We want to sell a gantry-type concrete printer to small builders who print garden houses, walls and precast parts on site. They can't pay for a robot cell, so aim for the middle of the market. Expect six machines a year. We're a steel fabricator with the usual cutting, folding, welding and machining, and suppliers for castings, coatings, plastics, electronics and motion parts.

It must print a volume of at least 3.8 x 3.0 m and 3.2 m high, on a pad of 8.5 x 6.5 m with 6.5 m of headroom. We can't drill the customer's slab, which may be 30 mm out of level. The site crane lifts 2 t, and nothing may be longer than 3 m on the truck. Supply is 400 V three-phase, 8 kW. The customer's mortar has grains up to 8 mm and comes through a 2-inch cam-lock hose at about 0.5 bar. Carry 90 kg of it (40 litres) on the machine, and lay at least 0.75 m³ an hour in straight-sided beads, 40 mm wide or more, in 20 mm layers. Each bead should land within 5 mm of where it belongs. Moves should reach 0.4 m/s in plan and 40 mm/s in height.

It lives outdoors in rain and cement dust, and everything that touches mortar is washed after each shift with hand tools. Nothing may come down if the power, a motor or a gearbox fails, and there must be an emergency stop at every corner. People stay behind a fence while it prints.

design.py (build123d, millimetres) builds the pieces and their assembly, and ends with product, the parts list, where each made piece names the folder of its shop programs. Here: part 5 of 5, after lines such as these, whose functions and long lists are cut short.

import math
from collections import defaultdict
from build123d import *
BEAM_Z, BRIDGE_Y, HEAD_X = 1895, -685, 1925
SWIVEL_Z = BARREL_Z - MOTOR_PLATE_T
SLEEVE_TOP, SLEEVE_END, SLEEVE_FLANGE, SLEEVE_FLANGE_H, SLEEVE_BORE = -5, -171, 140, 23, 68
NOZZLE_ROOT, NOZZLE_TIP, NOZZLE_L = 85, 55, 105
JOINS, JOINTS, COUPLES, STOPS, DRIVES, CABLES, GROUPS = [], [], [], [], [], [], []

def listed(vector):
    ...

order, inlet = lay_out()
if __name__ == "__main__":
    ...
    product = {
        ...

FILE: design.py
        # Supply, from the floor cabinet (left out) to the socket in each column's connector box:
        #   400 V three-phase, 32 A in all, fused at 16 A a column; 24 V, 10 A a column, for logic, brakes and sensors.
        # Trunk, 16 mm hybrid: 4 x 2.5 mm2 with earth, 2 x 1.5 mm2 for 24 V, two stop channels, EtherCAT. It unplugs at a bulkhead socket on each carriage.
        #   Connector box > mesh tray > hanging loop > lift drive, on each column.
        #   Front lift drives > side beam > chain > travel drive, on each side. Left travel drive > bridge > chain > the cabinet's three drives.
        # Each of the nine motors: its own servo drive (4 A, 12 A peak), by a 9 mm cable (4 x 0.75 mm2 and the brake pair) and a 6 mm encoder cable.
        #   Each lift drive has a braking resistor on a 6 mm lead.
        # Earth: a 4 mm2 lead to a stud on each base plate, lift, trolley, the cabinet and its door; the rest is bonded through masked threads.
        # Each of the seven interface boards: 24 V and signals from its drive's I/O plug; 4 mm leads to its two limit switches;
        #   on a lift, one to the fall brake's trip switch, which halts all four lifts; on the head, one to the level sensor.
        # The four stop buttons, four more outside the fence's corners and the switch on its gate lie in series in both stop channels:
        #   they open the cabinet's contactor and every drive's safe torque off,
        #   and the motors' brakes fall shut. The fall brakes trip by speed alone.
        # There are no fans. Racks and rollers lie open: it works behind a fence, which is left out with its buttons and switch.
        "cables": CABLES,
        "order": order,
        "show": [
            {"move": {"lift": -380}, "seconds": 0.8},
            {"move": {"traverse": -3600, "nozzle": 90, "auger": 720}, "seconds": 1.6},
            {"move": {"travel": 2000, "nozzle": 0, "auger": 1200}, "seconds": 1.1},
            {"move": {"traverse": -600, "nozzle": -90, "auger": 1800}, "seconds": 1.3},
            {"move": {"travel": 0, "nozzle": -180, "auger": 2280}, "seconds": 1.1},
            {"move": {"lift": 2200}, "seconds": 1.5},
        ],
        "carries": [{"on": ["Hopper cone-1"], "newtons": 900}],
        "spec": {
            "size": [7380, 5500, 5723],
            "grams": 10000000,
            "volts": 400,
            "watts": 8000,
            "flows": [{"of": "mortar", "bar": 0.5, "in": listed(inlet), "out": [HEAD_X, BRIDGE_Y, SWIVEL_Z + SLEEVE_END - NOZZLE_L + 5], "bore": 24}],
        },
    }
